We rent out facade cleaning equipment, and our crews now reach tall fronts with lifts and ropes.
We want a remotely flown cleaning drone, fed by hose from a pump on the ground; it will be used hard by many different crews.

1. We need 150 a year.
2. Our pump gives 280 bar and up to 15 l/min. The supply hose is 10 mm outside and 6 mm inside, and ends in an M14 x 1.5 nut. The drone must lift 10 kg of it, about 100 m when full, and stand a 2 g snatch.
3. It washes from 2 to 3 m off the wall with our nozzles, which have a 1/4 inch quick plug. The crew must be able to aim the jet at least 10 degrees up and down before a flight.
4. The pilot switches the water from the ground. Loss of power must shut it off.
5. It must use our 51.8 V, 22 Ah battery packs (230 x 145 x 92 mm, 6 kg, 25C, leads at one end), changed without tools. One pack must give 0.4 h of hover without the hose.
6. Mass without hose: 26 kg at most.
7. Packed for a van, it must fit 1.2 x 1.2 m and 0.7 m high. Anything that still sticks out may come off with hand tools.
8. If one rotor stops, it must still come down under control. No single hand-worked catch that comes loose may let a rotor swing away in flight.
9. It works in rain and in its own spray, with detergent.
10. Crews land hard on paving: allow 3 g. A nozzle that brushes the wall with 50 N sideways must not leave anything bent.
11. The pilot needs a forward picture and the distance to the wall.

---

**What the water and the hose ask for**

At 280 bar water leaves at √(2 × 28 MPa / 1000 kg/m³) = 237 m/s, so 0.25 kg/s pushes back with 59 N. I design the nozzle's mount for 120 N. The hose at 2 g pulls 200 N.

I aim at 23 kg without hose, so 33 kg hangs on the rotors: 324 N. As drawn it weighs about 26 kg; the check at the end counts what that costs. The hose pulls down behind the centre and the recoil pushes aft below it, so their pitching moments oppose each other.

**Six large propellers**

The pack holds 51.8 × 22 = 1140 Wh. For 0.4 h I may spend about 2640 W, or 1056 Wh. Hover power falls as diameter grows: 30 inch propellers should hold 2640 W, but 24 inch ones would need about 3300 W and empty the pack in 0.35 h.

Four rotors with the same disc area would each be 930 mm across, and one stopped rotor would leave no balanced set. Eight 30 inch rotors at the same spacing need a ring of 1095 mm radius, against 838 mm for six. Six it is, with 76 mm between neighbouring discs.

The rotors carry 54 N each on average in hover with the hose. I expect 143 N at 4000 rpm. With one rotor stopped and its opposite throttled back, four carry 81 N each, but these four can't turn the drone without also tipping it. The flight controller has yet to be set to give up heading in that case, keep the drone level and shut the water.

**Motors that turn the propellers directly**

Power rises with mass to the power 1.5: 2640 × (33/23)^1.5 = 4540 W with all the hose. At 85 % efficiency and about 2450 rpm that is 2.5 N m per motor on average, right at the continuous rating of the 8120, 100 rpm/V kit. With the jet off, the hose's pull 212 mm aft puts 98 × 0.212 / (4 × 0.726) = 7 N more on each rear rotor, whose motor then gives about 2.8 N m. Its peak of 6 N m at 4000 rpm draws 57 A at 51.8 V, within the 80 A speed controller. Below 49 V it would pass the plugs' 60 A, so the controller has to limit it there. At the same ratio of thrust to torque 6 N m gives about 130 N, so the full 143 N is to be tested. There is no reducer to keep wet grit out of.

Two sealed 12 x 24 x 6 bearings share one bore in a turned base. A circlip under the lower one carries the thrust.

The blades fold on 6 mm shoulder screws held at both ends. At full speed a blade pulls an estimated 2100 N. Across its eye, (30 − 10) × 5.6 mm, that is 19 MPa on average. The peak beside the pressed-in bush, in wet nylon and over many starts, must be worked out before release. Nylon swells when wet, so the root has 0.4 mm of end play and a wave washer takes up the slack.

**Arms that fold flat and lock twice**

Spread, the drone is 2.44 m across the tips. Arms folding downward would leave the propellers outermost, about 1.14 m across. Folding them sideways through 115 degrees at radius 462 puts the motor axes at radius 479, or 1.05 m over the motors, with the blades laid along the arms.

Full thrust, taken as 147 N, puts 147 × 0.376 = 55 N m on the fold. A side latch would carry this in one small hook. Instead a knurled sleeve screws over both halves and draws their end faces together; five turns free it. The halves are 7075, with a hardened 5 mm pin.

If the sleeve backs off, a flat stay still hooks the arm against the motor's 6 N m. That pulls 6 / 0.014 = 430 N, for which its hook and pin have yet to be calculated. How pin, lugs and loose sleeve then share the bending from the thrust, 54 × 0.376 = 20 N m in hover, is to be tested.

The inner tube is 34.9 x 1.5 mm. At the face of its collar it sees 147 × 0.621 = 91 N m, which over 1262 mm³ is 72 MPa. Carbon would be lighter, but a knock can crack it unseen; 6061 shows its dents.

**A frame that passes the hose load upward**

Six milled sockets between two decks hold the arms' inner ends. At radius 200 the arms pass through two welded side frames, which also take the legs. Tray, valve and lance hang on two crossbars between the legs, so the hose never pulls on the shells.

In a level 3 g landing each leg takes 26 × 9.81 × 3 / 4 = 191 N. With the foot 227 mm out from the upright part, that is 43 N m at most, or 112 MPa in the 17.5 x 2.5 mm tube. Runners join the legs through screwed couplers, so a bent one can be changed alone.

**Getting the jet past the propellers**

A nozzle at the belly fails when aimed up: the edge of its 40 degree fan would rise through the disc plane about 690 mm ahead, with blades 39 mm to either side. A lance puts the nozzle 1.05 m ahead of the centre and 340 mm below the blades, between the two front discs.

A 50 N side load gives 46 N m at the front clamp. A 14.3 x 1.6 mm tube then sees 251 MPa. In 304 it would stay bent; 7075 yields near 500 MPa. A cold-drawn 9.5 x 2 mm stainless liner inside carries the pressure: 280 bar puts 74 MPa in the wall under its threads, which yields at 380 MPa. Two clamps between cheeks give 15 degrees either way.

The solenoid valve is normally closed, and supply pressure helps to shut it. Ball-raced swivels keep hose twist out of valve and lance.

**Battery, leads and spray**

The pack slides in from aft over two plastic slides to a stop. Three hook-and-loop straps hold it, and a latching 400 A anti-spark plug is the isolator. Two 12 AWG leads and one signal lead run inside each arm and pass the fold through a 12 mm bore, with slack beyond it. A rubber seal shuts each inner tube. Foam seals the shells, the motor windings are varnished and the speed controllers are potted. The camera hangs under the front shelf, and a 24 GHz radar sits beside the lance.

**Processes at 150 a year**

Some parts of high count earn tooling: 1800 blades and 900 lamp lenses are moulded, and 900 pod clamps are sawn from one extrusion. The shells are vacuum formed, which asks for draft. Decks, shelves, tray and brackets are laser cut, and folded where needed. Fold halves, sleeves and motor parts are turned, arm sockets, leg clamps and lance clamps milled. The valve cover is printed in nylon.

**Assembly and repair**

Decks, sockets, board and belly shell come first. The side frames follow, with the inner tubes pushed through them and bonded. Then come landing gear, tray, valve and lance, the folds and outer arms, the flight controller, the canopy, the battery and the propellers. Hose and battery plug are connected last. Bonding makes the arms free of play, but a dented outer tube is replaced together with its half of the fold, and a dented inner one costs its welded side frame too, with all that is bonded to it, unless heat frees the epoxy.

**Check against the brief**

1. Volume: met; no process here is stretched by 150 a year.
2. Hose: missed. The thrust is there, about 780 N at the motors' peak torque against 36 × 9.81 = 353 N, but with all 10 kg the rear motors give (353 / 6 + 7) × 2.5 / 54 = 3.05 N m, 22 % over their continuous torque. Larger motors are needed, rated above the 2.8 N m continuous that a 23 kg drone asks of the rear ones. Which motor that is, and what comes off the drone to make room for it, has to be worked out. Motor heat and the snatch are to be tested. The inlet takes the hose's M14 x 1.5 nut.
3. Jet: 15 degrees each way, met. The coupler takes the 1/4 inch quick plug. Cleaning at 2 to 3 m is to be tested; 100 m of hose and height take an estimated 100 bar.
4. Shut-off: met by the normally closed valve, which the pilot opens by radio.
5. Pack change: met without tools, if the packs have the plug drawn here and a CAN gauge. That has to be asked. Hover: missed. It would be 0.43 h to empty at 2640 W and 23 kg, but at 26 kg it is only 0.43 × (23/26)^1.5 = 0.36 h. Both empty the pack. Within the 1056 Wh above, 0.4 h allows only 23 kg, so 3 kg must come off, with the larger motors counted in. With all the hose it is about 13 minutes.
6. Mass: missed once the motors are large enough. The pieces add up to 25.4 kg and the leads to about 0.6 kg, so the drone stands at the 26 kg limit before larger motors go in. The six arms with their motors and propellers are 12.7 kg of that, so the saving has to start there. To be weighed. Aluminium is the heavier choice.
7. Packed size: met, 1.05 m across and 0.61 m high, once two bolts and a hose nut free the lance.
8. Stopped rotor and loose sleeve: both to be tested. At 36 kg four motors must give 353 / 4 × 2.5 / 54 = 4.1 N m on average, and more toward the hose; how long they can is to be worked out first.
9. Spray and detergent: to be tested, as is flutter of blades soaked with water.
10. Landing: 112 MPa in the leg on four feet. On one skid it doubles to 224 MPa, below the 276 MPa at which 6061 yields. A 1.5 mm wall would see 313 MPa there and stay bent, so the legs have 2.5 mm, for some 0.3 kg more. That case and the welds are to be tested. In it the welded leg sockets see up to 87 N m / 644 mm³ = 135 MPa, and 6061 yields near 110 MPa beside a weld. Unless a calculation shows that the crossbars relieve them enough, the side frames must be heat-treated after welding or the sockets thickened. Side load: met on paper by the lance. Its outer tube springs back, and the liner bends with it to an estimated 260 MPa. Annealed 304 yields at 205 MPa and might keep a slight bend, so the liner is cold-drawn tube with a certified yield of at least 380 MPa. The mount is to be tested. The nozzle may spring aside by up to 140 mm. The pitch lock holds an estimated 40 N m, so a 43 N push upward at the nozzle turns the lance.
11. Picture and distance: met by camera and radar, provided the radar reads past lance and spray, which a trial must show.

The model that follows still has the 2.5 N m motors and is about 3 kg too heavy. Both must be put right before release.

design.py (build123d, millimetres) builds the pieces and their assembly, and ends with product, the parts list, where each made piece names the folder of its shop programs. Its other words: bodies: what moves as one, the first standing still; joins: how the copies of a body hold; joints: a tree, each at 0 in the pose drawn; stops: copies that meet at the end of a range; cables: drawn only; order: each copy with the way it comes from, and how far; show: about six seconds of the product at work; carries: the load of its use; yearly: how many are made in a year; spec: the ratings, loads, sizes and flows of such a product; drives: what moves each axis; tools: tool points with their payload; balances: it walks, flies, swims or balances; tolerances: datums, sizes and fits that matter, by piece. Part 1 of 4:

FILE: design.py
"""Six-rotor facade washing drone: hose fed, with folding arms and one lance.

Sizes are in the aircraft's own frame, x aft and y to its right; HEADING turns the whole so that the lance points to -y.
"""
import functools
import math
from bisect import bisect
from itertools import accumulate

from build123d import *

# ---------------------------------------------------------------- sizes
ARM_Z, ROTOR_R = 500, 838
ARM_ANGLES = [30 + 60 * k for k in range(6)]  # rear right, right, front right, front left, left, rear left
PROP_ANGLES = [123, 48, 94, 126, 68, 173]  # from aft
PLATE = 2.28
CLEAR = {3: 3.4, 4: 4.5, 5: 5.1}  # screw holes; the M5 bolts locate tubes and fit closely
LOOSE_M5 = 5.5
M3_DEPTH = 7.5  # of blind threads
PRESS, BEARING_FIT = 0.02, 0.01  # interference of pins, and of the bearings' M7 seats
DRAIN_D = 3
SIDES = (1, -1)

TUBE_D, TUBE_BORE, INNER_WALL, OUTER_WALL = 34.925, 35.05, 1.5, 1.2
INNER_TUBE, OUTER_TUBE = (60, 423), (492, 887)
HUB_BOLT_R, COLLAR_R, FOLD_R, TUBE_DRAIN_R = 76, 200, 462, 798
POWER_LEAD, THROTTLE_LEAD = (4, 5.5, 7), (2.5, 7.2, -6)  # diameter, and y and z in the tube
LEAD_SEAL, LEAD_SEAL_R = (33.6, 5), 414.5

# Fold, by distance from its end faces
PIN_D, PIN_L, PIN_OFFSET, KNUCKLE_R = 5, 22, 14, 6
FORK_GAP, TONGUE_W, LUGS_W, FINGER_DEPTH, NOTCH_R = 10, 9.9, 23, 11.8, 3.5
FORK_FLAT_Y, FORK_FLAT_DEPTH, TONGUE_NOTCH_Y = 7, 6, 4.5
BARREL_D, TAIL_D, TAIL_GROOVE = 42.7, 39, (38.2, 70, 2)  # a groove: diameter, start, width
LEAD_BORE, LEAD_FLARE, LIGHT_BORE, WEB = 12, 1, 25, 15
FORK_L, TONGUE_L, FORK_BOLT, TONGUE_BOLT, FORK_COLLAR, SHOULDER_Z = 75, 90, -56, 79.5, (46, -35), 16
LOCK_D, LOCK_PITCH, LOCK_THREAD, LOCK_RELIEF = 45, 2, (-22, -13), (42.2, 45.4, 4)  # M45 x 2; relief on the fork, in the sleeve, and its width
SLEEVE_D, SLEEVE_Z, SLEEVE_BORE, SLEEVE_NECK = 48, (-23, 31), 42.84, 39.3
LOCK_RING, LOCK_GROOVE = (36, 2), (36, 23, 2.65)
STAY_PIN, STAY_PIN_Z, STAY_PIN_TOP, STAY_SPACER, WAVE_WASHER, WAVE_GAP = (5, 16), -31, 30, (5.3, 10, 6), (5.3, 10, 0.5), 0.7
STAY_BACK, STAY_FRONT, STAY_NOTCH = 9, 5.5, 5.3
FOLD_ANGLE = 115  # as far as the next arm lets it go

# Hub, by height from the arms' axes
SOCKET_R, SOCKET_W, SOCKET_H, SOCKET_THROAT = (56, 96), 44, 42, 28
DECK_SCREW_R, DECK_SCREW_Y = (62, 90), 17.5
DECK_Z = SOCKET_H / 2 + PLATE
DECK_OPENING, TONGUES, LEAD_SLOT, LEAD_X = 100, (314, 58), (42, 16), 104
BOARD, BOARD_POST, BOARD_CORNER = (150, 104, 2.4), 6, 18
BOARD_TOP = -DECK_Z - BOARD_POST
XT60, XT60_R, XT60_PITCH, XT60_HOLE = (8.2, 15.8, 15.5), 38, 7.2, 4.5  # AMASS XT60
MAIN_PAD, MAIN_PAD_HOLE, MAIN_LEAD = (18, 9), 7, 8.5  # 6 AWG
EDGE_SOCKETS = [(-1, 12), (1, 22), (1, -22)]  # end of the board and y: power module, valve, valve signal
CONTROL_DECK, CONTROL_POST, CONTROLLER, MODULE, MODULE_X = (104, 106), 10, (54, 54, 17), (36, 50, 16), 138
SIGNAL_RISER, SIGNAL_SIDE = (44, 9), [-1, 1, 1, -1, 1, 1]
PLUG, PLUG_PITCH, PLUG_GRIP = (6, 3, 4), 1.5, 0.02  # Molex CLIK-Mate: length, width without its circuits, height; half of it is in its socket
CIRCUITS = {"Signal plug": 2, "Supply plug": 3, "CAN plug": 4, "Link plug": 5, "Power plug": 6}  # no plug fits a socket of another voltage

# Shells: x, half width, depth below the seam, height above it
SHELL_ROWS = [(-205, 45, 51, 40), (-130, 75, 50, 62), (-70, 97, 43, 71), (0, 104, 43, 70), (60, 99, 43, 63), (120, 82, 43, 54), (190, 52, 37, 42)]
SHELL_NOSE, SHELL_TAIL, SHELL_WALL, SHELL_DRAFT = 12, 10, 1.7, 3
FULLNESS = {1: 2.5, -1: 4}
SEAL_T, SEAL_D, SEAL_SQUEEZE, SEAL_WASHER, WASHER_SQUEEZE = 2.1, 39, (0.6, 0.4), (3.1, 7, 2), 0.3
BELLY_POST = 15
BELLY_FLOOR = -DECK_Z - BELLY_POST - SHELL_WALL
CHIN_X, CHIN_DRAIN_X = -118, -150
NOSE_VENT, NOSE_VENT_AT = (5, 7.5, 1.5), (-196, 29, -31)  # hole, head, its height
MAIN_GROMMET, LEAD_GROMMET, PLATE_GROMMET = (40, 32, 48, 2.2), (16, 12, 21, 2), (12, 8, 16, 2)  # hole, bore, flange, its thickness

# Side frames and landing gear
COLLAR, COLLAR_L, COLLAR_BORE = 41, 34, 35.2
RAIL_R, RAIL_Z, RAIL_W, RAIL_H, RAIL_WALL = 182, 491, 22.225, 15.875, 1.6
RAIL_HALF = (RAIL_R - COLLAR) / 2 / math.cos(math.radians(30))
RAIL_VENT_D, RAIL_VENT_X = 5.5, (43, 65)
LEG_TOP = RAIL_Z - RAIL_H / 2
LEG_D, LEG_WALL, RUNNER_WALL, LEG_XY, KNEE_Z, LEG_SPLAY, LEG_BEND, LEG_END = 17.462, 2.5, 1.5, 133, 385, 31.5, 55, 172
SOCKET_TUBE, SOCKET_BORE, LEG_SOCKET_L, LEG_BOLT, COUPLER_L, COUPLER_BOLT, END_GAP = 22.225, 17.7, 43.5, 24, 48, 12, 1
SOCKET_WALL, RUNNER_L = (SOCKET_TUBE - SOCKET_BORE) / 2, 2 * (LEG_END - END_GAP)
FOOT_D, FOOT_BORE, FOOT_RISE, LEG_HOLE = 30, 17, 28, 4.1
SKID_Z = FOOT_D / 2
SKID_Y = LEG_XY + (KNEE_Z - SKID_Z) * math.tan(math.radians(LEG_SPLAY)) / math.sqrt(2)
CLAMP_D, CLAMP_BORE, CLAMP_MOUTH, CLAMP_W, CLAMP_BOLT, CLAMP_LUG, SLIT = 25, 17.5, 0.5, 14, 23, 17, 1.6
SADDLE_EAR, SADDLE_SCREW, SADDLE_GAP = (9, 18), 14, 1
BAR_WALL, FLAT_L, FLAT_END = 1.2, 20, 7
CROSSBAR_WALL = 2.5
CROSSBAR_D, CROSSBAR_Z, GUARD_D, GUARD_Z, GUARD_BEND, DRAIN_X = 15.875, 326, 12.7, 357, 40, 60
SHELF_Z, SHELF_X, SHELF_W = 437, (112, 152, 170), 247
BRACKET, GNSS_OUT, WHIP_AT, SMA_D, SMA_HOLE = (32, 42, 3.42), 22, 62, 6.35, 6.5  # SMA, 1/4-36

# Battery and tray
BATTERY, BATTERY_X, BATTERY_R, STRAP_X, STRAP_W, STRAP_T = (230, 145, 92), 30, 5, (-20, 82), 25, 1.2
BATTERY_FRONT, BATTERY_REAR = (BATTERY_X + s * BATTERY[0] / 2 for s in (-1, 1))
HANDLE, HANDLE_BAR, HANDLE_Z, END_STRAP_Z = (32, 100, 12), 7, 68, 28
PAD_X, PAD_W, PAD_T, PAD_Y, PAD_RAMP = -82, 16, 4, 59, (15, 15, 10)  # the ramp's length, angle and bend radius
STOP_W, STOP_H, STOP_FOOT, STOP_CORNER, STOP_SCREW = 110, 52, 35, 5, (14, 46)
TRAY_T, TRAY_R, TRAY_L, TRAY_W, TRAY_RIM, TRAY_BOLT_Y = 2.66, 2.8, 330, 152, 16, 45
TRAY_Z = CROSSBAR_Z + CROSSBAR_D / 2
CRUSH_TUBE, CRUSH_HOLE = (6.35, 1, 12.35), 6.5  # diameter, wall, length
TRAY_WINDOWS = [(-18, 44), (85, 54)]  # middle and length
RADAR, RADAR_Y, RADAR_Z, RADAR_X, RADAR_SCREW = (22, 52, 62), -41, 314, -171, (15, -11)
CAMERA_X, CAMERA_SCREW = 150, 16
MAIN_SOCKET, MAIN_MOUTH, MAIN_AT, MAIN_SCREW, MAIN_POLE = (30, 48, 17), (32, 12, 12), (154, -44), 20, 8

# Pod, from the rotor's axis on the arm's axis
POD_CLAMP_X, POD_RING_D, POD_BORE, POD_FOOT, POD_EARS, POD_SLIT = (-33, 45), 41, 35.1, (62, 3.5), (16, 31), 2
POD_BANDS, POD_BAND_GAP, POD_BAND_TOP, POD_BOLT_X, POD_BOLT_Z = (-7.5, 19.5), 4, 4, (-21, 6, 33), -25.5
HOUSING_X, HOUSING_W, HOUSING_Z, HOUSING_FLOOR = (-80, 45), 50, (21, 46), 2
POCKET_X, POCKET_W, POD_CORNER, POD_DRAIN = (-78, 39), 45, 5, (-76.4, 2)
POD_SCREW_X, LID_SCREW_X, POD_SCREW_Y = (-27, 27), -64, 26
FIN, FIN_X, FIN_PITCH, FINS = (34, 1.5, 3), -57, 6.5, 7
POD_LEAD_X, POD_LEAD_D, PHASE_AT, PHASE_D, ESC, ESC_X = 22, 18, (26, 14), 12, (84, 40, 18), -33
POD_BUSH, PHASE_BUSH = (POD_LEAD_D, 15, 8), (PHASE_D, 9.5, 7)  # hole, bore, length
POD_DOWEL, POD_DOWEL_X = (3, 8), (-15, 35.5)  # they set clamp and housing square on the tube
LENS_D, LENS_H, LENS_WALL, LENS_TAB, LENS_SCREW_Z = 39.6, 19, 2, (14, 2.5), 33

# Motor, by height from the underside of its base
MOTOR_Z = HOUSING_Z[1] + PLATE
MOTOR_D, BASE_D, BASE_T, SEAT_D, SEAT_Z, POST_D, POST_Z = 89, 88, 5, 46, 9, 32, 29
BEARING, BEARING_Z, LIP_D, INNER_RING_D, SEAL_RECESS = (12, 24, 6), (0, 21), 21, 15.8, (20.6, 0.5)  # 6901
STATOR_D, STACK, SLOTS, MAGNETS, DOWEL, DOWEL_R = 81, 20, 36, 40, (3, 12), 19.5
RING_BORE, RING_PRESS, RING_Z, CAP_Z, CAP_RIM, CAP_SEAT_D, CAP_BORE = 86, 0.06, (7, 36), (34, 40.5), 37.5, 44, 11.97
SKIRT_BORE, SKIRT_Z, BOND_GROOVE = 81, 30, (85.8, 32, 2)
VENT_R, VENT_D, VENTS, HUB_PCD, CAP_BOSS_D = 30, 16, 6, 23, 30
SHAFT_END, SHAFT_HEAD, SHIM, CIRCLIP_GROOVE = -3.5, (15, 3), 0.5, (11.5, 1.1)  # DIN 471 12 x 1

# Propeller 30 x 11 inch: 56 N at 2500 rpm, 143 N at 4000
ROOT_R, ROOT_T, ROOT_BUSH, ROOT_PRESS, ROOT_WASHER = 15, 5.6, (6, 10, 10), 0.03, (10.5, 30, 2.5)
ROOT_PLAY, ROOT_WAVE, ROOT_WAVE_H, WAVE_SEAT_D = 0.4, (10.2, 16, 0.2), 0.8, 16.5  # room for the nylon to swell; the wave washer is 1.23 high when free
HUB, HUB_BORE, HUB_PLATE, BLADE_PIVOT, PIVOT_SHOULDER, PIVOT_PLAY = (90, 30, 4.6), 15.05, 3.04, 30, (6, 16), 0.04
ROOT_STACK, WAVE_SEAT_DEPTH = ROOT_T + 2 * ROOT_WASHER[2], ROOT_WAVE_H - ROOT_PLAY
HUB_BLOCK, HUB_TOP = 2 * (BLADE_PIVOT - ROOT_R - 0.2), HUB[2] + ROOT_STACK + ROOT_PLAY
# From the pivot: station, chord, thickness, twist, sweep, camber (drop at 20 from mid-chord), how far forward the thickness lies
BLADE_ROWS = [(0, 28.5, 5.4, 0, 0, 0, 0), (16, 29.8, 5.4, 0, 0, 0, 0), (40, 39, 5.6, 11, -1, 0.7, 0.3), (70, 54, 5.4, 20, -3, 1.4, 0.5),
              (105, 61, 4.9, 18, -4, 1.5, 0.5), (170, 55, 4, 12.5, -3, 1.7, 0.5), (240, 44, 3.2, 9.3, -2, 2.1, 0.5),
              (315, 30, 2.3, 7.3, -2, 2.9, 0.5), (351, 14, 1.6, 6.5, -5, 3.3, 0.5)]

LANCE_PIVOT, LANCE_DROP, LANCE_DOWN, LANCE_SWING, LANCE_SPAN = (-125, 0, 301), 14, 2, 15, 70
LANCE_D, LANCE_WALL, LANCE_TUBE, LANCE_BORE = 14.287, 1.6, (-853, 92), 14.4
LINER_D, LINER_WALL, LINER_PITCH, LINER_GRIP = 9.525, 2, 1.058, 10  # 3/8 inch high-pressure tube, 3/8-24 UNF
G14_D, G38_D, G14_PITCH, G14_L, WATER_D = 13.157, 16.662, 1.337, 12, 5  # G1/4, G3/8
PORT_DEPTH, PORT_RING, PORT_GLAND = 11.5, (6, 1.5), (9.2, 1.15)  # the ferrule's nose seats on the port's floor, with the O-ring inside it
FERRULE_D, FERRULE_L, FERRULE_SOCKET, FERRULE_THREAD, FERRULE_FLATS = 18, 32, 12, 26, (16, 10)
# The pump gives 280 bar; 100 m of hose and its height take 100 of them, and the nozzle passes 12 l/min at the rest
QUICK_L, NOZZLE_PLUG, NOZZLE_L, NOZZLE_D = 36, (11.8, 17), 32, 22  # 1/4 inch quick plug
NOZZLE_TIP, NOZZLE_BORE_END, FAN_DOME, FAN_GROOVE = 11, 24, (2, 29.6), (2.9, 40)  # the dome's diameter and centre; the groove's depth and angle
LANCE_CLAMP_W, PINCH_W, PINCH_Z = 22, 12, -14
SLOT_WASHER = (5.3, 15, 1)  # ISO 7093, bridges the cheeks' arc slots
CHEEK_X, CHEEK_Z, CHEEK_FLANGE, CHEEK_SCREW_X, CHEEK_SCREW_Y = (-138, -43), (290, 272), 35, (-126, -56), 27
MOUNT_T, BEND_R = 3.04, 3.2  # cheeks and valve hanger

# Belly unit
HANGER_X, HANGER_W, HANGER_Z, HANGER_FLANGE, HANGER_SCREW = (44, 120), 52, 268, 20, (12.5, 17)
VALVE_X, VALVE_W, VALVE_H, VALVE_Z, VALVE_SCREW_X, VALVE_SCREW_Y = (84, 134), 36, 63, 226, (90, 107), 11
SEAT_X, OUTLET_X, STROKE, PLUNGER, CHAMBER, GALLERY, INLET_DEPTH = 97, 108, 3, (10, 36), (18, 8), (4, -6), 16
COVER, COVER_X, COVER_WALL, COVER_SCREW_X, COIL_X = (92, 68, 66), 93, 2, (95, 123), 66
WINDOW, WINDOW_AT = (18, 22, 2.5), (-11, 247)  # hole, lens, its height; y and z
INLET_X, INLET_DOWN, HOSE_END, HOSE_D, HOSE_BORE = 158, 45, (22, 76), 10, 6

HEADS = {3: (5.5, 5.7, 2.5, 2), 4: (7, 7.6, 3, 2.5), 5: (8.5, 9.5, 4, 3)}  # cap head, button head, and their keys
NUTS = {4: (7, 3.2, 5), 5: (8, 4.7, 6.2)}
STUD = 6  # of the standoffs
SUNK_HEAD = 2.24  # diameters, ISO 10642
CLINCH = {4: (5.4, 7.9), 5: (6.4, 8.7)}  # shank and body
UP = (Align.CENTER, Align.CENTER, Align.MIN)
DOWN = (Align.CENTER, Align.CENTER, Align.MAX)


# ---------------------------------------------------------------- helpers
def turned(x, y, degrees):
    a = math.radians(degrees)
    return x * math.cos(a) - y * math.sin(a), x * math.sin(a) + y * math.cos(a)


def aim(point, z, x=None):
    """The place at a point whose z axis points that way."""
    return Plane(origin=point, x_dir=x, z_dir=z).location


def outline(corners):
    """A sketch through corners (x, y) or (x, y, radius)."""
    if sum(a[0] * b[1] - a[1] * b[0] for a, b in zip(corners, [*corners[1:], corners[0]])) < 0:
        corners = corners[::-1]
    with BuildSketch() as flat:
        Polygon(*[c[:2] for c in corners], align=None)
        for x, y, radius in (c for c in corners if len(c) > 2):
            fillet(flat.vertices().sort_by_distance((x, y, 0))[0], radius)
    return flat.sketch


def mirrored(half):
    """Corners of the +x half, completed about the y axis."""
    return [*half, *((-c[0], *c[1:]) for c in half[::-1])]


def profile(corners):
    """The half section (diameter, z) of a round piece."""
    return Plane.XZ * outline([(c[0] / 2, *c[1:]) for c in corners])


def grooved(d, groove):
    """The corners of a groove in a diameter, going down z."""
    floor, start, width = groove
    return [(d, start + width), (floor, start + width), (floor, start), (d, start)]


def folded(middle, thickness, radius):
    """The section of a sheet that is bent at right angles along its middle line."""
    points = [Vector(p) for p in middle]
    ways = [(b - a).normalized() for a, b in zip(points, points[1:])]
    faces = []
    for side in SIDES:
        faces.append([])
        for p, a, b in zip(points, [None, *ways], [*ways, None]):
            q = p + sum((Vector(-w.Y, w.X) for w in (a, b) if w), Vector()) * (side * thickness / 2)
            faces[-1].append((q.X, q.Y, radius + thickness * (a.cross(b).Z * side < 0)) if a and b else (q.X, q.Y))
    return outline(faces[0] + faces[1][::-1])


def faired(rows, shares):
    """Rows at these shares of the length, on curves that pass through the given ones and never overshoot them."""
    steps = [math.hypot(b[0] - a[0], max(abs(v - u) for u, v in zip(a[1:4], b[1:4]))) for a, b in zip(rows, rows[1:])]
    rates = [[(v - u) / h for u, v in zip(a, b)] for a, b, h in zip(rows, rows[1:], steps)]
    slopes = [rates[0], *([2 * p * q / (p + q) if p * q > 0 else 0 for p, q in zip(a, b)] for a, b in zip(rates, rates[1:])), rates[-1]]
    out = []
    for share in shares:
        s, k = share * sum(steps), 0
        while k < len(steps) - 1 and s > steps[k]:
            s, k = s - steps[k], k + 1
        t, h = s / steps[k], steps[k]
        out.append([(1 + 2 * t) * (1 - t) ** 2 * a + t * (1 - t) ** 2 * h * p + t * t * (3 - 2 * t) * b + t * t * (t - 1) * h * q
                    for a, b, p, q in zip(rows[k], rows[k + 1], slopes[k], slopes[k + 1])])
    return out


def tube(d, wall, length, holes=()):
    """A tube along z with cross holes (z, diameter, direction)."""
    with BuildPart() as part:
        with BuildSketch():
            Circle(d / 2)
            Circle(d / 2 - wall, mode=Mode.SUBTRACT)
        extrude(amount=length)
        for z, size, way in holes:
            with Locations(aim((0, 0, z), way)):
                Cylinder(size / 2, 2 * d, mode=Mode.SUBTRACT)
    return part.part


def bent_tube(corners, radius, d, wall):
    with BuildPart() as part:
        with BuildLine() as path:
            FilletPolyline(*corners, radius=radius)
        with BuildSketch(Plane(origin=corners[0], z_dir=Vector(corners[1]) - Vector(corners[0]))):
            Circle(d / 2)
            Circle(d / 2 - wall, mode=Mode.SUBTRACT)
        sweep(path=path.wire())
    return part.part


X, Y, Z = Vector(1, 0, 0), Vector(0, 1, 0), Vector(0, 0, 1)

# ---------------------------------------------------------------- shells
DECK_HOLES = [turned(r, s * DECK_SCREW_Y, a) for a in ARM_ANGLES for r in DECK_SCREW_R for s in SIDES]
FLANKS = [(ARM_ANGLES[k], s) for k, s in ((0, 1), (2, -1), (3, 1), (5, -1))]
INNER_POSTS, OUTER_POSTS = ([turned(r, s * DECK_SCREW_Y, a) for a, s in FLANKS] for r in DECK_SCREW_R)
SIDE_POSTS = [turned(DECK_SCREW_R[0], s * DECK_SCREW_Y, ARM_ANGLES[k]) for k, s in ((1, -1), (4, 1))]
CANOPY_POSTS = {32: [p for p in OUTER_POSTS if p[0] < 0] + SIDE_POSTS, 25: [p for p in OUTER_POSTS if p[0] > 0]}


def rounding(x):
    """The share of a row's sizes that the round nose and tail leave."""
    return math.sqrt((1 - math.exp((SHELL_ROWS[0][0] - x) / SHELL_NOSE)) * (1 - math.exp((x - SHELL_ROWS[-1][0]) / SHELL_TAIL)))


def shell_rows():
    rows = faired(SHELL_ROWS, [(1 - math.cos(math.radians(a))) / 2 for a in range(2, 180, 4)])
    return [(x, *(v * rounding(x) for v in sizes)) for x, *sizes in rows]


def neighbours(row, k):
    return row[max(k - 1, 0)], row[min(k + 1, len(row) - 1)]


def arch(x, half, high, power, lean):
    """Points at even steps across the shell, whose sides lean in for draft."""
    turns, foot = [k * math.pi / 400 for k in range(401)], math.copysign(SEAL_T, high)
    rise = [abs(math.sin(t)) ** (2 / power) if 0 < k < 400 else 0 for k, t in enumerate(turns)]
    fine = [Vector(x, (half - lean * r) * math.copysign(abs(math.cos(t)) ** (2 / power), math.cos(t)), foot + (high - foot) * r) for t, r in zip(turns, rise)]
    run = [0, *accumulate((b - a).length for a, b in zip(fine, fine[1:]))]
    spots = [(bisect(run, s := run[-1] * k / 12) - 1, s) for k in range(1, 12)]
    return [fine[0], *(fine[i] + (fine[i + 1] - fine[i]) * ((s - run[i]) / (run[i + 1] - run[i])) for i, s in spots), fine[-1]]


@functools.cache
def arches(side, inset):
    """The arches above (1) or below (-1) the seam, moved square to the skin by inset, each with the slope of its sides."""
    net, slopes = [], []
    for x, half, depth, height in shell_rows():
        high = height if side > 0 else -depth
        slopes.append(math.tan(math.radians(SHELL_DRAFT)) * (4 - 3 * rounding(x)))
        net.append(arch(x, half, high, FULLNESS[side], abs(high) * slopes[-1]))
    moved = [[] for _ in net]
    for k, points in enumerate(net):
        for j, p in enumerate(points):
            (fore, aft), (right, left), rim = neighbours(net, k), neighbours(points, j), j in (0, len(points) - 1)
            along = sum((step / step.dot(step) for step in (aft[j] - p, p - fore[j]) if step.length), Vector())
            q = p + along.cross(left - right).normalized() * (side * inset)
            moved[k].append(Vector(p.X - math.copysign(inset, p.X) if k in (0, len(net) - 1) else q.X, q.Y, (0 if inset else p.Z) if rim else q.Z))
    return list(zip(moved, slopes))


@functools.cache
def dome(side, inset=0):
    """The solid on one side of the seam; with an inset, the room inside it, which reaches past the rim."""
    sections = []
    for points, slope in arches(side, inset):
        ways = [Vector(0, -slope, way * side).normalized() * (points[1] - points[0]).length for way in SIDES]
        sections.append(Wire([Edge.make_spline(points, ways, parameters=list(range(len(points))), scale=False), Edge.make_line(points[-1], points[0])]))
    return Solid.make_loft(sections)


def canopy_body(inset=0):
    with BuildPart() as part:
        add(dome(1, inset))
        for post, places in CANOPY_POSTS.items():  # screw wells
            with Locations([(x, y, DECK_Z + post + SHELL_WALL - inset) for x, y in places]):
                Cone(7.5 + 0.5 * inset, 28.5 + 0.5 * inset, 30, align=UP, mode=Mode.SUBTRACT)
    return part.part


def make_canopy():
    with BuildPart() as part:
        add(canopy_body())
        add(canopy_body(SHELL_WALL), mode=Mode.SUBTRACT)
        with Locations([p for places in CANOPY_POSTS.values() for p in places]):
            Cylinder(CLEAR[3] / 2, 80, align=UP, mode=Mode.SUBTRACT)
        with Locations([aim((0, 0, 0), turned(1, 0, a)) for a in ARM_ANGLES]), Locations((0, 0, HUB_BOLT_R)):
            Cylinder(SEAL_D / 2, 120, align=UP, mode=Mode.SUBTRACT)
    return part.part


def belly_body(inset=0):
    floor = BELLY_FLOOR + inset
    with BuildPart() as part:
        add(dome(-1, inset))
        flat = outline([(CHIN_X - 60, floor - 30), (CHIN_X, floor, 10), (220, floor), (220, floor - 30)])
        extrude(Plane.XZ * flat, amount=120, both=True, mode=Mode.SUBTRACT)
    return part.part


BELLY_HOLES = [*((*p, CLEAR[3]) for p in OUTER_POSTS), (MAIN_PAD[0], 0, MAIN_GROMMET[0]), *((s * LEAD_X, 0, LEAD_GROMMET[0]) for s in SIDES)]


def on_belly(near):
    """The place on the belly's skin next to a point, with z pointing out."""
    pairs = [pair for (skin, _), (room, _) in zip(arches(-1, 0), arches(-1, SHELL_WALL)) for pair in zip(skin, room)]
    outside, inside = min(pairs, key=lambda pair: (pair[0] - near).length)
    return Plane(origin=outside, z_dir=outside - inside)


NOSE_VENTS = [on_belly(Vector(NOSE_VENT_AT[0], s * NOSE_VENT_AT[1], NOSE_VENT_AT[2])) for s in SIDES]


def make_belly_shell():
    with BuildPart() as part:
        add(belly_body())
        add(belly_body(SHELL_WALL), mode=Mode.SUBTRACT)
        for x, y, d in [*BELLY_HOLES, (CHIN_DRAIN_X, 0, DRAIN_D)]:
            with Locations((x, y)):
                Cylinder(d / 2, 60, align=DOWN, mode=Mode.SUBTRACT)
        with Locations(NOSE_VENTS):
            Cylinder(NOSE_VENT[0] / 2, 4 * SHELL_WALL, mode=Mode.SUBTRACT)
        with Locations([aim((0, 0, 0), turned(1, 0, a)) for a in ARM_ANGLES]), Locations((0, 0, HUB_BOLT_R)):
            Cylinder(SEAL_D / 2, 120, align=UP, mode=Mode.SUBTRACT)
    return part.part


def seam_band(outer, inner):
    """A band along the seam, between two insets."""
    loops = []
    for inset in (outer, inner):
        rim = [points[0] for points, _ in arches(1, inset)]
        loops.append(Wire([Edge.make_spline([Vector(p.X, -p.Y) for p in rim] + [Vector(p.X, p.Y) for p in rim[::-1]], periodic=True)]))
    return Face(loops[0], loops[1:])


def make_shell_seal():
    """Closed-cell foam at its free thickness: a shell's rim, and the arms and the other seal against it, squeeze it by a third."""
    above, below = SEAL_SQUEEZE
    with BuildPart() as part:
        with Locations([aim((0, 0, 0), turned(1, 0, a), -Z) for a in ARM_ANGLES]), Locations((0, 0, HUB_BOLT_R)) as arms:
            Cylinder(SEAL_D / 2 + above, 120, align=UP)
        extrude(seam_band(-2, 6), amount=SEAL_D, dir=Z, mode=Mode.INTERSECT)
        extrude(Pos(0, 0, -below) * seam_band(-1, 4.5), amount=below + SEAL_T + above, dir=Z)
        with Locations(arms.locations):
            Cylinder(TUBE_D / 2 - below, 120, align=UP, mode=Mode.SUBTRACT)
    return part.part


# ---------------------------------------------------------------- hub
def deck(tongues):
    with BuildPart() as part:
        with BuildSketch() as flat:
            Polygon(*[turned(SOCKET_R[1], -s * (SOCKET_W / 2 + 2), a) for a in ARM_ANGLES for s in SIDES], align=None)
            if tongues:
                Rectangle(*TONGUES)
            fillet(flat.vertices(), 5)
            Circle(DECK_OPENING / 2, mode=Mode.SUBTRACT)
            with Locations(DECK_HOLES):
                Circle(CLEAR[3] / 2, mode=Mode.SUBTRACT)
            with PolarLocations(HUB_BOLT_R, 6, ARM_ANGLES[0]):
                Circle(2.6 if tongues else CLINCH[5][0] / 2, mode=Mode.SUBTRACT)
            if tongues:
                with Locations([(s * LEAD_X, 0) for s in SIDES]):
                    SlotOverall(*LEAD_SLOT, rotation=90, mode=Mode.SUBTRACT)
        extrude(amount=PLATE)
    return part.part


def make_lower_deck():
    return deck(tongues=False)


def make_upper_deck():
    return deck(tongues=True)


RISERS = [turned(SIGNAL_RISER[0], s * SIGNAL_RISER[1], a) for a, s in zip(ARM_ANGLES, SIGNAL_SIDE)]


def make_controller_deck():
    with BuildPart() as part:
        with BuildSketch():
            RectangleRounded(*CONTROL_DECK, 7)
            with Locations(INNER_POSTS):
                Circle(CLEAR[3] / 2, mode=Mode.SUBTRACT)
            with Locations(RISERS):
                Circle(PLATE_GROMMET[0] / 2, mode=Mode.SUBTRACT)
        extrude(amount=PLATE)
    return part.part


def make_arm_socket():
    """Along z, by distance from the centre; x is upright in the aircraft."""
    inner, outer = SOCKET_R
    with BuildPart() as part:
        with BuildSketch(Plane.XY.offset(inner)):
            RectangleRounded(SOCKET_H, SOCKET_W, 1.5)
        extrude(amount=outer - inner)
        revolve(profile([(0, inner), (SOCKET_THROAT, inner), (SOCKET_THROAT, INNER_TUBE[0]), (TUBE_BORE, INNER_TUBE[0]),
                         (TUBE_BORE, outer - 0.5), (TUBE_BORE + 1, outer), (0, outer)]), Axis.Z, mode=Mode.SUBTRACT)
        with Locations(aim((0, 0, HUB_BOLT_R), X)):
            Cylinder(CLEAR[5] / 2, 2 * SOCKET_H, mode=Mode.SUBTRACT)
        with Locations([aim((s * SOCKET_H / 2, t * DECK_SCREW_Y, r), X * s) for s in SIDES for t in SIDES for r in DECK_SCREW_R]):
            Cylinder(1.5, M3_DEPTH, align=DOWN, mode=Mode.SUBTRACT)  # M3
    return part.part


def make_power_board():
    length, width, thickness = BOARD
    with BuildPart() as part:
        with BuildSketch() as flat:
            Rectangle(length, width)
            chamfer(flat.vertices(), BOARD_CORNER)
            with Locations(INNER_POSTS):
                Circle(1.6, mode=Mode.SUBTRACT)
            with PolarLocations(XT60_R, 6, ARM_ANGLES[0]), GridLocations(0, XT60_PITCH, 1, 2):
                Circle(XT60_HOLE / 2, mode=Mode.SUBTRACT)
            with Locations([(MAIN_PAD[0], s * MAIN_PAD[1]) for s in SIDES]):
                Circle(MAIN_PAD_HOLE / 2, mode=Mode.SUBTRACT)
        extrude(amount=thickness)
    return part.part


# ---------------------------------------------------------------- arms
def make_inner_tube():
    start, end = INNER_TUBE
    return tube(TUBE_D, INNER_WALL, end - start, [(r - start, CLEAR[5], way) for r, way in ((HUB_BOLT_R, X), (FOLD_R + FORK_BOLT, Y))])


def make_lead_seal():
    """It shuts the inner tube against spray, and holds the leads clear of the bolts."""
    with BuildPart() as part:
        with BuildSketch():
            Circle(LEAD_SEAL[0] / 2)
            with Locations([(s * POWER_LEAD[1], POWER_LEAD[2]) for s in SIDES]):
                Circle(POWER_LEAD[0] / 2, mode=Mode.SUBTRACT)
            with Locations(THROTTLE_LEAD[1:]):
                Circle(THROTTLE_LEAD[0] / 2, mode=Mode.SUBTRACT)
        extrude(amount=LEAD_SEAL[1])
    return part.part


def make_outer_tube():
    start, end = OUTER_TUBE
    with BuildPart() as part:
        add(tube(TUBE_D, OUTER_WALL, end - start, [(FOLD_R + TONGUE_BOLT - start, CLEAR[5], X)]))
        with Locations(aim((0, 0, ROTOR_R + POD_LEAD_X - start), -X)):
            Cylinder(POD_LEAD_D / 2, TUBE_D, align=UP, mode=Mode.SUBTRACT)  # the leads rise into the pod
        with Locations([aim((0, 0, ROTOR_R + x - start), -X) for x in POD_DOWEL_X]):
            Cylinder((POD_DOWEL[0] + 0.1) / 2, TUBE_D, align=UP, mode=Mode.SUBTRACT)
        with Locations(aim((0, 0, TUBE_DRAIN_R - start), X)):
            Cylinder(DRAIN_D / 2, TUBE_D, align=UP, mode=Mode.SUBTRACT)
    return part.part


FUNNEL_Z = WEB + (LIGHT_BORE - LEAD_BORE) / 2 / math.tan(math.radians(59))
RELIEF_Z = LOCK_THREAD[0] - LOCK_RELIEF[2]
FORK_OUTSIDE = [(TAIL_D - 1, -FORK_L), (TAIL_D, -FORK_L + 6), (TAIL_D, FORK_BOLT + 9), FORK_COLLAR, (FORK_COLLAR[0], RELIEF_Z), (LOCK_RELIEF[0], RELIEF_Z),
                (LOCK_RELIEF[0], LOCK_THREAD[0]), (LOCK_D, LOCK_THREAD[0]), (LOCK_D, LOCK_THREAD[1]), (BARREL_D, LOCK_THREAD[1] + 1), (BARREL_D, 0)]
FORK_INSIDE = [(TUBE_BORE + 1, -FORK_L), (TUBE_BORE, -FORK_L + 0.5), (TUBE_BORE, INNER_TUBE[1] - FOLD_R), (LIGHT_BORE, INNER_TUBE[1] - FOLD_R),
               (LIGHT_BORE, -FUNNEL_Z), (LEAD_BORE, -WEB), (LEAD_BORE, -LEAD_FLARE), (LEAD_BORE + 2 * LEAD_FLARE, 0)]
TONGUE_OUTSIDE = [(TAIL_D - 1, TONGUE_L), (TAIL_D, TONGUE_L - 0.5), *grooved(TAIL_D, TAIL_GROOVE), *grooved(TAIL_D, LOCK_GROOVE),
                  (TAIL_D, SHOULDER_Z + (BARREL_D - TAIL_D) / 2), (BARREL_D, SHOULDER_Z), (BARREL_D, 0)]
TONGUE_INSIDE = [(TUBE_BORE + 1, TONGUE_L), (TUBE_BORE, TONGUE_L - 0.5), (TUBE_BORE, OUTER_TUBE[0] - FOLD_R), (LIGHT_BORE, OUTER_TUBE[0] - FOLD_R),
                 (LIGHT_BORE, FUNNEL_Z), (LEAD_BORE, WEB), (LEAD_BORE, LEAD_FLARE), (LEAD_BORE + 2 * LEAD_FLARE, 0)]


def fold_half(outside, inside, knuckle, notch_y, notch_z, bolt, bolt_way):
    """A barrel with a knuckle of that width, notched on both sides of it."""
    with BuildPart() as part:
        with Locations(aim((0, PIN_OFFSET, 0), X)) as pin:
            Cylinder(KNUCKLE_R, knuckle)
        Cylinder(BARREL_D / 2, 3 * KNUCKLE_R, mode=Mode.INTERSECT)
        revolve(profile(outside + inside[::-1]), Axis.Z)
        with BuildSketch():
            with Locations([(s * (knuckle + BARREL_D) / 2, notch_y + BARREL_D / 2) for s in SIDES]):
                RectangleRounded(BARREL_D, BARREL_D, NOTCH_R)
        extrude(amount=notch_z, mode=Mode.SUBTRACT)
        with Locations(pin.locations):
            Cylinder((PIN_D - PRESS if notch_z < 0 else PIN_D + 0.1) / 2, BARREL_D, mode=Mode.SUBTRACT)  # tight in the fork, running in the tongue
        with Locations(aim((0, 0, bolt), bolt_way)):
            Cylinder(CLEAR[5] / 2, BARREL_D, mode=Mode.SUBTRACT)
    return part.part


def make_fold_fork():
    with BuildPart() as part:
        add(fold_half(FORK_OUTSIDE, FORK_INSIDE, LUGS_W, FORK_FLAT_Y, -FORK_FLAT_DEPTH, FORK_BOLT, Y))
        with BuildSketch(Plane.XY.offset(-FINGER_DEPTH)):
            SlotCenterPoint((0, BARREL_D / 2), (0, 0), FORK_GAP)
        extrude(amount=FINGER_DEPTH + KNUCKLE_R + 1, mode=Mode.SUBTRACT)
        for side, d in ((-X, STAY_PIN[0] - PRESS), (X, DRAIN_D)):
            with Locations(aim((0, 0, STAY_PIN_Z), side)):
                Cylinder(d / 2, BARREL_D, align=UP, mode=Mode.SUBTRACT)
    return part.part


def make_fold_tongue():
    return fold_half(TONGUE_OUTSIDE, TONGUE_INSIDE, TONGUE_W, TONGUE_NOTCH_Y, FINGER_DEPTH, TONGUE_BOLT, X)


SLEEVE_OUTSIDE = [(SLEEVE_D - 0.6, SLEEVE_Z[0]), (SLEEVE_D, SLEEVE_Z[0] + 0.3), (SLEEVE_D, 18), (46.5, 22), (46.5, SLEEVE_Z[1] - 2), (45, SLEEVE_Z[1])]
SLEEVE_SEAT = [(d, SHOULDER_Z + (BARREL_D - d) / 2) for d in (SLEEVE_BORE, SLEEVE_NECK)]
SLEEVE_INSIDE = [(LOCK_D, SLEEVE_Z[0]), (LOCK_D, LOCK_THREAD[1]), (LOCK_RELIEF[1], LOCK_THREAD[1]), (LOCK_RELIEF[1], LOCK_THREAD[1] + LOCK_RELIEF[2]),
                 (SLEEVE_BORE, LOCK_THREAD[1] + LOCK_RELIEF[2]), *SLEEVE_SEAT, (SLEEVE_NECK, SLEEVE_Z[1])]
LOCK_RUN, LOCK_SLIDE = LOCK_THREAD[1] - SLEEVE_Z[0], TONGUE_BOLT - STAY_SPACER[1] / 2 - SLEEVE_Z[1]


def make_lock_sleeve():
    """A knurled union nut: five turns on the fork draw the tongue's cone, and with it the end faces, tight. Its neck drags on an O-ring."""
    with BuildPart() as part:
        revolve(profile(SLEEVE_OUTSIDE + SLEEVE_INSIDE[::-1]), Axis.Z)
    return part.part


STAY_Z = TAIL_D / 2 + STAY_SPACER[2]
# Where the fork's pin lies from the stay's pivot, with the arm spread and folded
STAY_CATCHES = [Vector(TONGUE_BOLT, -PIN_OFFSET) - Vector(turned(STAY_PIN_Z, -PIN_OFFSET, -a)) for a in (0, FOLD_ANGLE)]


def make_arm_stay():
    """It swings on the tongue's bolt. The outer notch is a second lock for the spread arm; the inner one holds it folded against 20 N at the motor."""
    end = STAY_CATCHES[0].length + STAY_BACK
    with BuildPart() as part:
        with BuildSketch():
            add(outline([(-STAY_FRONT, -STAY_FRONT, 5), (end - 40, -STAY_BACK), (end, -STAY_BACK, 5), (end, STAY_FRONT, 3), (-STAY_FRONT, STAY_FRONT, 5)]))
            Circle(STAY_NOTCH / 2, mode=Mode.SUBTRACT)
            for catch in STAY_CATCHES:
                SlotArc(Edge.make_circle(catch.length, start_angle=0, end_angle=6), STAY_NOTCH, mode=Mode.SUBTRACT)
        extrude(amount=PLATE)
    return part.part


# ---------------------------------------------------------------- pods and motors
POD_SCREWS = [(x, s * POD_SCREW_Y) for x in POD_SCREW_X for s in SIDES]
LID_SCREWS = [(LID_SCREW_X, s * POD_SCREW_Y) for s in SIDES]
HUB_SCREWS = [turned(HUB_PCD / 2, 0, 45 + 90 * k) for k in range(4)]


def pod_clamp_section():
    top = HOUSING_Z[0]
    with BuildSketch() as flat:
        Circle(POD_RING_D / 2)
        add(outline(mirrored([(14, 0), (14, top - POD_FOOT[1], 1), (POD_FOOT[0] / 2, top - POD_FOOT[1], 1), (POD_FOOT[0] / 2, top, 1)])))
        with Locations((0, -POD_EARS[1] / 2)):
            RectangleRounded(*POD_EARS, 1.5)
        Circle(POD_BORE / 2, mode=Mode.SUBTRACT)
    return flat.sketch


def make_pod_clamp():
    with BuildPart() as part:
        extrude(Plane.YZ.offset(POD_CLAMP_X[0]) * pod_clamp_section(), amount=POD_CLAMP_X[1] - POD_CLAMP_X[0], dir=X)
        with Locations((sum(POD_CLAMP_X) / 2, 0)):
            Box(POD_CLAMP_X[1] - POD_CLAMP_X[0], POD_SLIT, POD_EARS[1], align=DOWN, mode=Mode.SUBTRACT)
        with Locations([(x, 0, POD_BAND_TOP) for x in POD_BANDS]):
            Box(POD_BAND_GAP, POD_FOOT[0], POD_RING_D, align=DOWN, mode=Mode.SUBTRACT)
        with Locations([aim((x, 0, POD_BOLT_Z), Y) for x in POD_BOLT_X]):
            Cylinder(CLEAR[4] / 2, POD_EARS[0], align=UP, mode=Mode.SUBTRACT)
            Cylinder(2, POD_EARS[0], align=DOWN, mode=Mode.SUBTRACT)  # M4
        with BuildSketch():
            with Locations(POD_SCREWS):
                Circle(CLEAR[3] / 2)
            with Locations((POD_LEAD_X, 0)):
                Circle(POD_LEAD_D / 2)
            with Locations([(x, 0) for x in POD_DOWEL_X]):
                Circle((POD_DOWEL[0] - PRESS) / 2)
        extrude(amount=HOUSING_Z[0], mode=Mode.SUBTRACT)
        with Locations(aim((POD_CLAMP_X[0], 0, 0), X, -Z)):
            Cone(POD_BORE / 2 + CLAMP_MOUTH, POD_BORE / 2 - CLAMP_MOUTH, 2 * CLAMP_MOUTH, align=UP, mode=Mode.SUBTRACT)
    return part.part


def pod_outline():
    with BuildSketch() as flat:
        with Locations((sum(HOUSING_X) / 2, 0)):
            Rectangle(HOUSING_X[1] - HOUSING_X[0], HOUSING_W)
        with Locations(POD_SCREWS + LID_SCREWS):
            Circle(POD_CORNER)
        fillet([v for v in flat.vertices() if abs(abs(v.Y) - HOUSING_W / 2) < 0.01], POD_CORNER)
    return flat.sketch


def make_pod_housing():
    low, top = HOUSING_Z
    with BuildPart() as part:
        extrude(Pos(0, 0, low) * pod_outline(), amount=top - low)
        with BuildSketch(Plane.XY.offset(low + HOUSING_FLOOR)):
            with Locations((sum(POCKET_X) / 2, 0)):
                RectangleRounded(POCKET_X[1] - POCKET_X[0], POCKET_W, POD_CORNER)
        extrude(amount=top - low, mode=Mode.SUBTRACT)
        with Locations((FIN_X, 0, low)), GridLocations(0, FIN_PITCH, 1, FINS):
            Box(*FIN, align=DOWN)
        with Locations(POD_SCREWS):
            Cylinder(CLEAR[3] / 2, top, align=UP, mode=Mode.SUBTRACT)
        with Locations((POD_LEAD_X, 0)):
            Cylinder(POD_LEAD_D / 2, top, align=UP, mode=Mode.SUBTRACT)
        with Locations([(x, 0) for x in POD_DOWEL_X]):
            Cylinder((POD_DOWEL[0] + 0.1) / 2, top, align=UP, mode=Mode.SUBTRACT)
        with Locations((POD_DRAIN[0], 0)):
            Cylinder(POD_DRAIN[1] / 2, top, align=UP, mode=Mode.SUBTRACT)
        with Locations(*[(x, y, top) for x, y in LID_SCREWS], aim((HOUSING_X[1], 0, LENS_SCREW_Z), X)):
            Cylinder(1.5, M3_DEPTH, align=DOWN, mode=Mode.SUBTRACT)  # M3
    return part.part


def make_pod_lid():
    """It also keeps the lower bearing's outer ring in the motor base."""
    with BuildPart() as part:
        with BuildSketch():
            add(pod_outline())
            Circle(LIP_D / 2, mode=Mode.SUBTRACT)
            with Locations(POD_SCREWS + LID_SCREWS):
                Circle(CLEAR[3] / 2, mode=Mode.SUBTRACT)
            with Locations(PHASE_AT):
                Circle(PHASE_D / 2, mode=Mode.SUBTRACT)
        extrude(amount=PLATE)
    return part.part


def lens_section(inset):
    return profile([(0, 0), (LENS_D - 2 * inset, 0), (LENS_D - 3 - 2 * inset, LENS_H - inset, 8 - inset), (0, LENS_H - inset)])


def make_lamp_lens():
    with BuildPart() as part:
        with BuildSketch():
            Rectangle(LENS_SCREW_Z, LENS_TAB[0], align=(Align.MAX, Align.CENTER))
            with Locations((-LENS_SCREW_Z, 0)):
                RectangleRounded(LENS_TAB[0], LENS_TAB[0], 5)
                Circle(CLEAR[3] / 2, mode=Mode.SUBTRACT)
        extrude(amount=LENS_TAB[1])
        revolve(lens_section(0), Axis.Z)
        revolve(lens_section(LENS_WALL), Axis.Z, mode=Mode.SUBTRACT)
    return part.part


BEARING_TOP = BEARING_Z[1] + BEARING[2]
BASE_OUTSIDE = [(BASE_D, 0), (BASE_D, BASE_T - 1), (BASE_D - 2, BASE_T), (SEAT_D, BASE_T), (SEAT_D, SEAT_Z), (POST_D - 0.05, SEAT_Z),
                (POST_D - 0.05, POST_Z - 0.5), (POST_D - 1.05, POST_Z)]
BASE_INSIDE = [(BEARING[1] + 0.8, 0), (BEARING[1] - BEARING_FIT, 0.4), (BEARING[1] - BEARING_FIT, BEARING_TOP), (LIP_D, BEARING_TOP), (LIP_D, POST_Z)]


def make_motor_base():
    with BuildPart() as part:
        revolve(profile(BASE_OUTSIDE + BASE_INSIDE[::-1]), Axis.Z)
        with BuildSketch():
            with Locations(POD_SCREWS):
                Circle(1.5)  # M3
            with Locations((-DOWEL_R, 0)):
                Circle((DOWEL[0] - PRESS) / 2)
            with Locations(PHASE_AT):
                Circle(PHASE_D / 2)
        extrude(amount=SEAT_Z, mode=Mode.SUBTRACT)
    return part.part


SPACER = (BEARING[1] - 0.1, LIP_D, BEARING_Z[1] - BEARING[2])


def make_bearing_spacer():
    return tube(SPACER[0], (SPACER[0] - SPACER[1]) / 2, SPACER[2])


INNER_SPACER, INNER_COLLAR = (BEARING[0] + 0.1, 15.5), (LIP_D - 0.5, SPACER[2] / 2 - 1, 2)


def make_shaft_spacer():
    """Between the inner rings, so that pressing the shaft in loads no ball. Its collar centres it until the shaft is through."""
    (bore, d), length = INNER_SPACER, SPACER[2]
    with BuildPart() as part:
        revolve(profile([(bore, 0), (bore, length), (d, length), *grooved(d, INNER_COLLAR), (d, 0)]), Axis.Z)
    return part.part


SKIRT_D = RING_BORE + RING_PRESS
CAP_BELOW = [(15.5, BEARING_TOP), (15.5, SKIRT_Z - 1), (17.5, SKIRT_Z), (SKIRT_D - 1, SKIRT_Z), (SKIRT_D, SKIRT_Z + 0.5), (SKIRT_D, RING_Z[1]), (MOTOR_D, RING_Z[1])]
CAP_ABOVE = [(MOTOR_D, CAP_RIM), (CAP_SEAT_D, CAP_Z[1])]


def make_bell_cap():
    """The skirt's press fit centres the magnet ring; epoxy in its groove carries the torque when cold loosens the fit. The recess takes the balancing putty."""
    with BuildPart() as part:
        revolve(profile([*CAP_BELOW, *CAP_ABOVE, (CAP_BORE + 1, CAP_Z[1]), (CAP_BORE, CAP_Z[1] - 0.5), (CAP_BORE, BEARING_TOP)]), Axis.Z)
        revolve(profile(grooved(MOTOR_D, BOND_GROOVE)), Axis.Z, mode=Mode.SUBTRACT)
        with BuildSketch():
            Circle(SKIRT_BORE / 2)
            Circle(CAP_BOSS_D / 2, mode=Mode.SUBTRACT)
        extrude(amount=CAP_Z[0], mode=Mode.SUBTRACT)
        with BuildSketch():
            with PolarLocations(VENT_R, VENTS):
                Circle(VENT_D / 2)
            with Locations(HUB_SCREWS):
                Circle(1.5)  # M3
        extrude(amount=CAP_Z[1], mode=Mode.SUBTRACT)
    return part.part


SHAFT_TOP = CAP_Z[1] + SHAFT_HEAD[1]


def make_motor_shaft():
    d, (groove, width) = BEARING[0], CIRCLIP_GROOVE
    with BuildPart() as part:
        revolve(profile([(0, SHAFT_END), (d - 1, SHAFT_END), (d, SHAFT_END + 0.5), (d, -SHIM - width), (groove, -SHIM - width), (groove, -SHIM), (d, -SHIM),
                         (d, CAP_Z[1], 0.5), (SHAFT_HEAD[0], CAP_Z[1]), (SHAFT_HEAD[0], SHAFT_TOP - 0.5), (SHAFT_HEAD[0] - 1, SHAFT_TOP), (0, SHAFT_TOP)]), Axis.Z)
    return part.part


# ---------------------------------------------------------------- propellers
def make_propeller_hub():
    with BuildPart() as part:
        with BuildSketch():
            SlotOverall(*HUB[:2])
        extrude(amount=HUB[2])
        with BuildSketch():
            RectangleRounded(HUB_BLOCK, HUB[1], 3)  # its ends stop the folded blades
        extrude(amount=HUB_TOP)
        revolve(profile([(0, 0), (HUB_BORE + 1, 0), (HUB_BORE, 0.5), (HUB_BORE, HUB_TOP), (0, HUB_TOP)]), Axis.Z, mode=Mode.SUBTRACT)
        with BuildSketch():
            with Locations(HUB_SCREWS):
                Circle(CLEAR[3] / 2)
            with PolarLocations(BLADE_PIVOT, 2):
                Circle(PIVOT_SHOULDER[0] / 2)  # H7, as in the plate: the pivot is borne at both ends
        extrude(amount=HUB_TOP, mode=Mode.SUBTRACT)
    return part.part


def make_hub_plate():
    with BuildPart() as part:
        with BuildSketch():
            SlotOverall(*HUB[:2])
            Circle(5, mode=Mode.SUBTRACT)
            with Locations(HUB_SCREWS):
                Circle(CLEAR[3] / 2, mode=Mode.SUBTRACT)
            with PolarLocations(BLADE_PIVOT, 2):
                Circle(PIVOT_SHOULDER[0] / 2, mode=Mode.SUBTRACT)
        extrude(amount=HUB_PLATE)
        with PolarLocations(BLADE_PIVOT, 2):
            Cylinder(WAVE_SEAT_D / 2, WAVE_SEAT_DEPTH, align=UP, mode=Mode.SUBTRACT)
    return part.part


BLADE_STATIONS = faired(BLADE_ROWS, [(i / 31) ** 1.3 for i in range(32)])  # closer together at the root

def camber_point(row, across, hand, above=0.0):
    """A point over a station's camber line, across from mid-chord toward the leading edge."""
    station, _, _, twist, sweep_back, camber, _ = row
    return Vector(station, hand * (sweep_back + across), across * math.tan(math.radians(twist)) - camber * (across / 20) ** 2 + above)


def blade(hand, eye=ROOT_BUSH[1] - ROOT_PRESS):
    sections = []
    for row in BLADE_STATIONS:
        half = row[1] / 2 * math.cos(math.radians(row[3]))
        turns = [(k + 4) * math.pi / 8 for k in range(16)]
        points = [camber_point(row, half * math.cos(t), hand, row[2] / 2 * math.sin(t) * (1 + row[6] * math.cos(t))) for t in turns]
        sections.append(Wire([Edge.make_spline(points, periodic=True, parameters=list(range(17)))]))
    with BuildPart() as part:
        add(Solid.make_loft(sections))
        revolve(profile([(0, -ROOT_T / 2), (2 * ROOT_R - 1, -ROOT_T / 2), (2 * ROOT_R, 0), (2 * ROOT_R - 1, ROOT_T / 2), (0, ROOT_T / 2)]), Axis.Z)
        Cylinder(eye / 2, 2 * ROOT_T, mode=Mode.SUBTRACT)
        with Locations((-ROOT_R, 0)):
            Box(1.4, 2 * ROOT_R, 2 * ROOT_T, mode=Mode.SUBTRACT)  # a flat for the gate
    return part.part


def make_blade_ccw():
    return blade(1)


def make_blade_cw():
    return blade(-1)


# ---------------------------------------------------------------- side frames and landing gear
def make_rail_collar():
    with BuildPart() as part:
        with BuildSketch():
            RectangleRounded(COLLAR, COLLAR, 3)
            Circle(COLLAR_BORE / 2, mode=Mode.SUBTRACT)
        extrude(amount=COLLAR_L / 2, both=True)
        chamfer([e for e in part.edges().filter_by(GeomType.CIRCLE) if e.radius > 10], 0.5)
        with Locations(aim((0, 0, 0), X)):
            Cylinder(DRAIN_D / 2, COLLAR, align=UP, mode=Mode.SUBTRACT)  # epoxy is injected here; the tube has no hole where it is bent most
    return part.part


FRONT_RAIL_HOLES = [(s * DRAIN_X, DRAIN_D) for s in SIDES]  # vents and drains
REAR_RAIL_HOLES = [(-WHIP_AT, SMA_HOLE)]
RAIL_VENTS = [(s * x, RAIL_W / 2, 0) for x in RAIL_VENT_X for s in SIDES]


def rail(holes, vents=()):
    """Box tube along x, mitred to the collars; +y is outboard."""
    mitre = RAIL_W * math.tan(math.radians(30))
    with BuildPart() as part:
        with BuildSketch(Plane.YZ):
            Rectangle(RAIL_W, RAIL_H)
            Rectangle(RAIL_W - 2 * RAIL_WALL, RAIL_H - 2 * RAIL_WALL, mode=Mode.SUBTRACT)
        extrude(amount=RAIL_HALF + RAIL_W, both=True)
        extrude(outline(mirrored([(RAIL_HALF - mitre, -RAIL_W), (RAIL_HALF + mitre, RAIL_W)])), amount=RAIL_H, both=True, mode=Mode.INTERSECT)
        for x, d in holes:
            with Locations((x, 0)):
                Cylinder(d / 2, RAIL_H, mode=Mode.SUBTRACT)
        for vent in vents:
            with Locations(aim(vent, Y)):
                Cylinder(RAIL_VENT_D / 2, 3 * RAIL_WALL, mode=Mode.SUBTRACT)
    return part.part


def make_front_rail():
    return rail(FRONT_RAIL_HOLES, RAIL_VENTS)


def make_rear_rail():
    return rail(REAR_RAIL_HOLES)


def make_leg_socket():
    return tube(SOCKET_TUBE, SOCKET_WALL, LEG_SOCKET_L, [(LEG_BOLT, LEG_HOLE, Y)])


def make_antenna_bracket():
    with BuildPart() as part:
        with BuildSketch():
            add(outline(mirrored([(BRACKET[0] / 2, -10, 3), (BRACKET[0] / 2, 10, 5), (8, BRACKET[1] - 10, 5)])))
            with Locations((0, GNSS_OUT)):
                Circle(SMA_HOLE / 2, mode=Mode.SUBTRACT)
        extrude(amount=BRACKET[2])
    return part.part


def leg_corners(hand):
    """A rear leg, right (1) or left (-1); turned half round it is the opposite front leg."""
    return [*(Vector(LEG_XY, hand * LEG_XY, z) for z in (LEG_TOP - END_GAP, KNEE_Z)), *(Vector(x, hand * SKID_Y, SKID_Z) for x in (SKID_Y, LEG_END))]


def leg_holes(hand):
    top, *_, end = leg_corners(hand)
    return [top - Z * (LEG_BOLT - END_GAP), end + X * COUPLER_BOLT]


def leg(hand):
    with BuildPart() as part:
        add(bent_tube(leg_corners(hand), LEG_BEND, LEG_D, LEG_WALL))
        with Locations([aim(p, Y) for p in leg_holes(hand)]):
            Cylinder(LEG_HOLE / 2, LEG_D + 2, mode=Mode.SUBTRACT)
    return part.part


def make_leg_a():
    return leg(1)


def make_leg_b():
    return leg(-1)


RUNNER_HOLES = [RUNNER_L / 2 + s * (LEG_END - COUPLER_BOLT) for s in SIDES]


def make_runner():
    return tube(LEG_D, RUNNER_WALL, RUNNER_L, [(z, LEG_HOLE, Y) for z in RUNNER_HOLES])


def make_skid_coupler():
    return tube(SOCKET_TUBE, SOCKET_WALL, COUPLER_L, [(COUPLER_L / 2 + s * COUPLER_BOLT, LEG_HOLE, Y) for s in SIDES])


def make_leg_clamp():
    """One screw squeezes the ring and holds a side guard's end on the +y ear; the lug carries a shelf."""
    with BuildPart() as part:
        with BuildSketch() as flat:
            Circle(CLAMP_D / 2)
            RectangleRounded(CLAMP_BOLT + 6, CLAMP_W, 2, align=(Align.MIN, Align.CENTER))
            SlotCenterPoint((0, -CLAMP_LUG / 2), (0, 0), 9)
            fillet([v for v in flat.vertices() if abs(math.hypot(v.X, v.Y) - CLAMP_D / 2) < 0.01], NOTCH_R)
            Circle(CLAMP_BORE / 2, mode=Mode.SUBTRACT)
            Rectangle(2 * CLAMP_BOLT, SLIT, align=(Align.MIN, Align.CENTER), mode=Mode.SUBTRACT)
            with Locations((0, -CLAMP_LUG)):
                Circle(2, mode=Mode.SUBTRACT)  # M4
        extrude(amount=CLAMP_W / 2, both=True)
        with Locations([aim(Z * (s * CLAMP_W / 2), Z * -s, Y) for s in SIDES]):
            Cone(CLAMP_BORE / 2 + CLAMP_MOUTH, CLAMP_BORE / 2 - CLAMP_MOUTH, 2 * CLAMP_MOUTH, align=UP, mode=Mode.SUBTRACT)
        with Locations(aim((CLAMP_BOLT, 0, 0), Y)):
            Cylinder(CLEAR[4] / 2, CLAMP_W, align=UP, mode=Mode.SUBTRACT)
            Cylinder(2, CLAMP_W, align=DOWN, mode=Mode.SUBTRACT)  # M4
    return part.part


def clamp_half(section, screw_hole):
    """One half of a lower leg clamp; two screws along x draw the halves together."""
    with BuildPart() as part:
        extrude(section, amount=CLAMP_W / 2, both=True)
        Cylinder(CLAMP_BORE / 2, CLAMP_W, mode=Mode.SUBTRACT)
        with Locations([aim((0, s * SADDLE_SCREW, 0), X) for s in SIDES]):
            Cylinder(screw_hole / 2, 2 * SADDLE_EAR[0], mode=Mode.SUBTRACT)
    return part.part


def make_leg_saddle():
    """The crossbar is screwed to its solid lug at 5 N m."""
    (ear, wide), half, end = SADDLE_EAR, CLAMP_W / 2, CLAMP_BOLT + 7
    section = outline([(x, y, *r) for y, x, *r in mirrored([(wide, SADDLE_GAP / 2), (wide, ear, 1), (half, ear, NOTCH_R), (half, end, 2)])])
    with BuildPart() as part:
        add(clamp_half(section, 4))  # M4
        with Locations(aim((CLAMP_BOLT, 0, 0), Y)):
            Cylinder(2.5, CLAMP_W, mode=Mode.SUBTRACT)  # M5
    return part.part


def make_saddle_cap():
    ear, wide = SADDLE_EAR
    half = [(wide, -SADDLE_GAP / 2), (wide, -ear, 0.5), (ear, -ear, NOTCH_R), (ear - 3.5, -CLAMP_D / 2, 6)]
    return clamp_half(outline([(x, y, *r) for y, x, *r in mirrored(half)]), CLEAR[4])
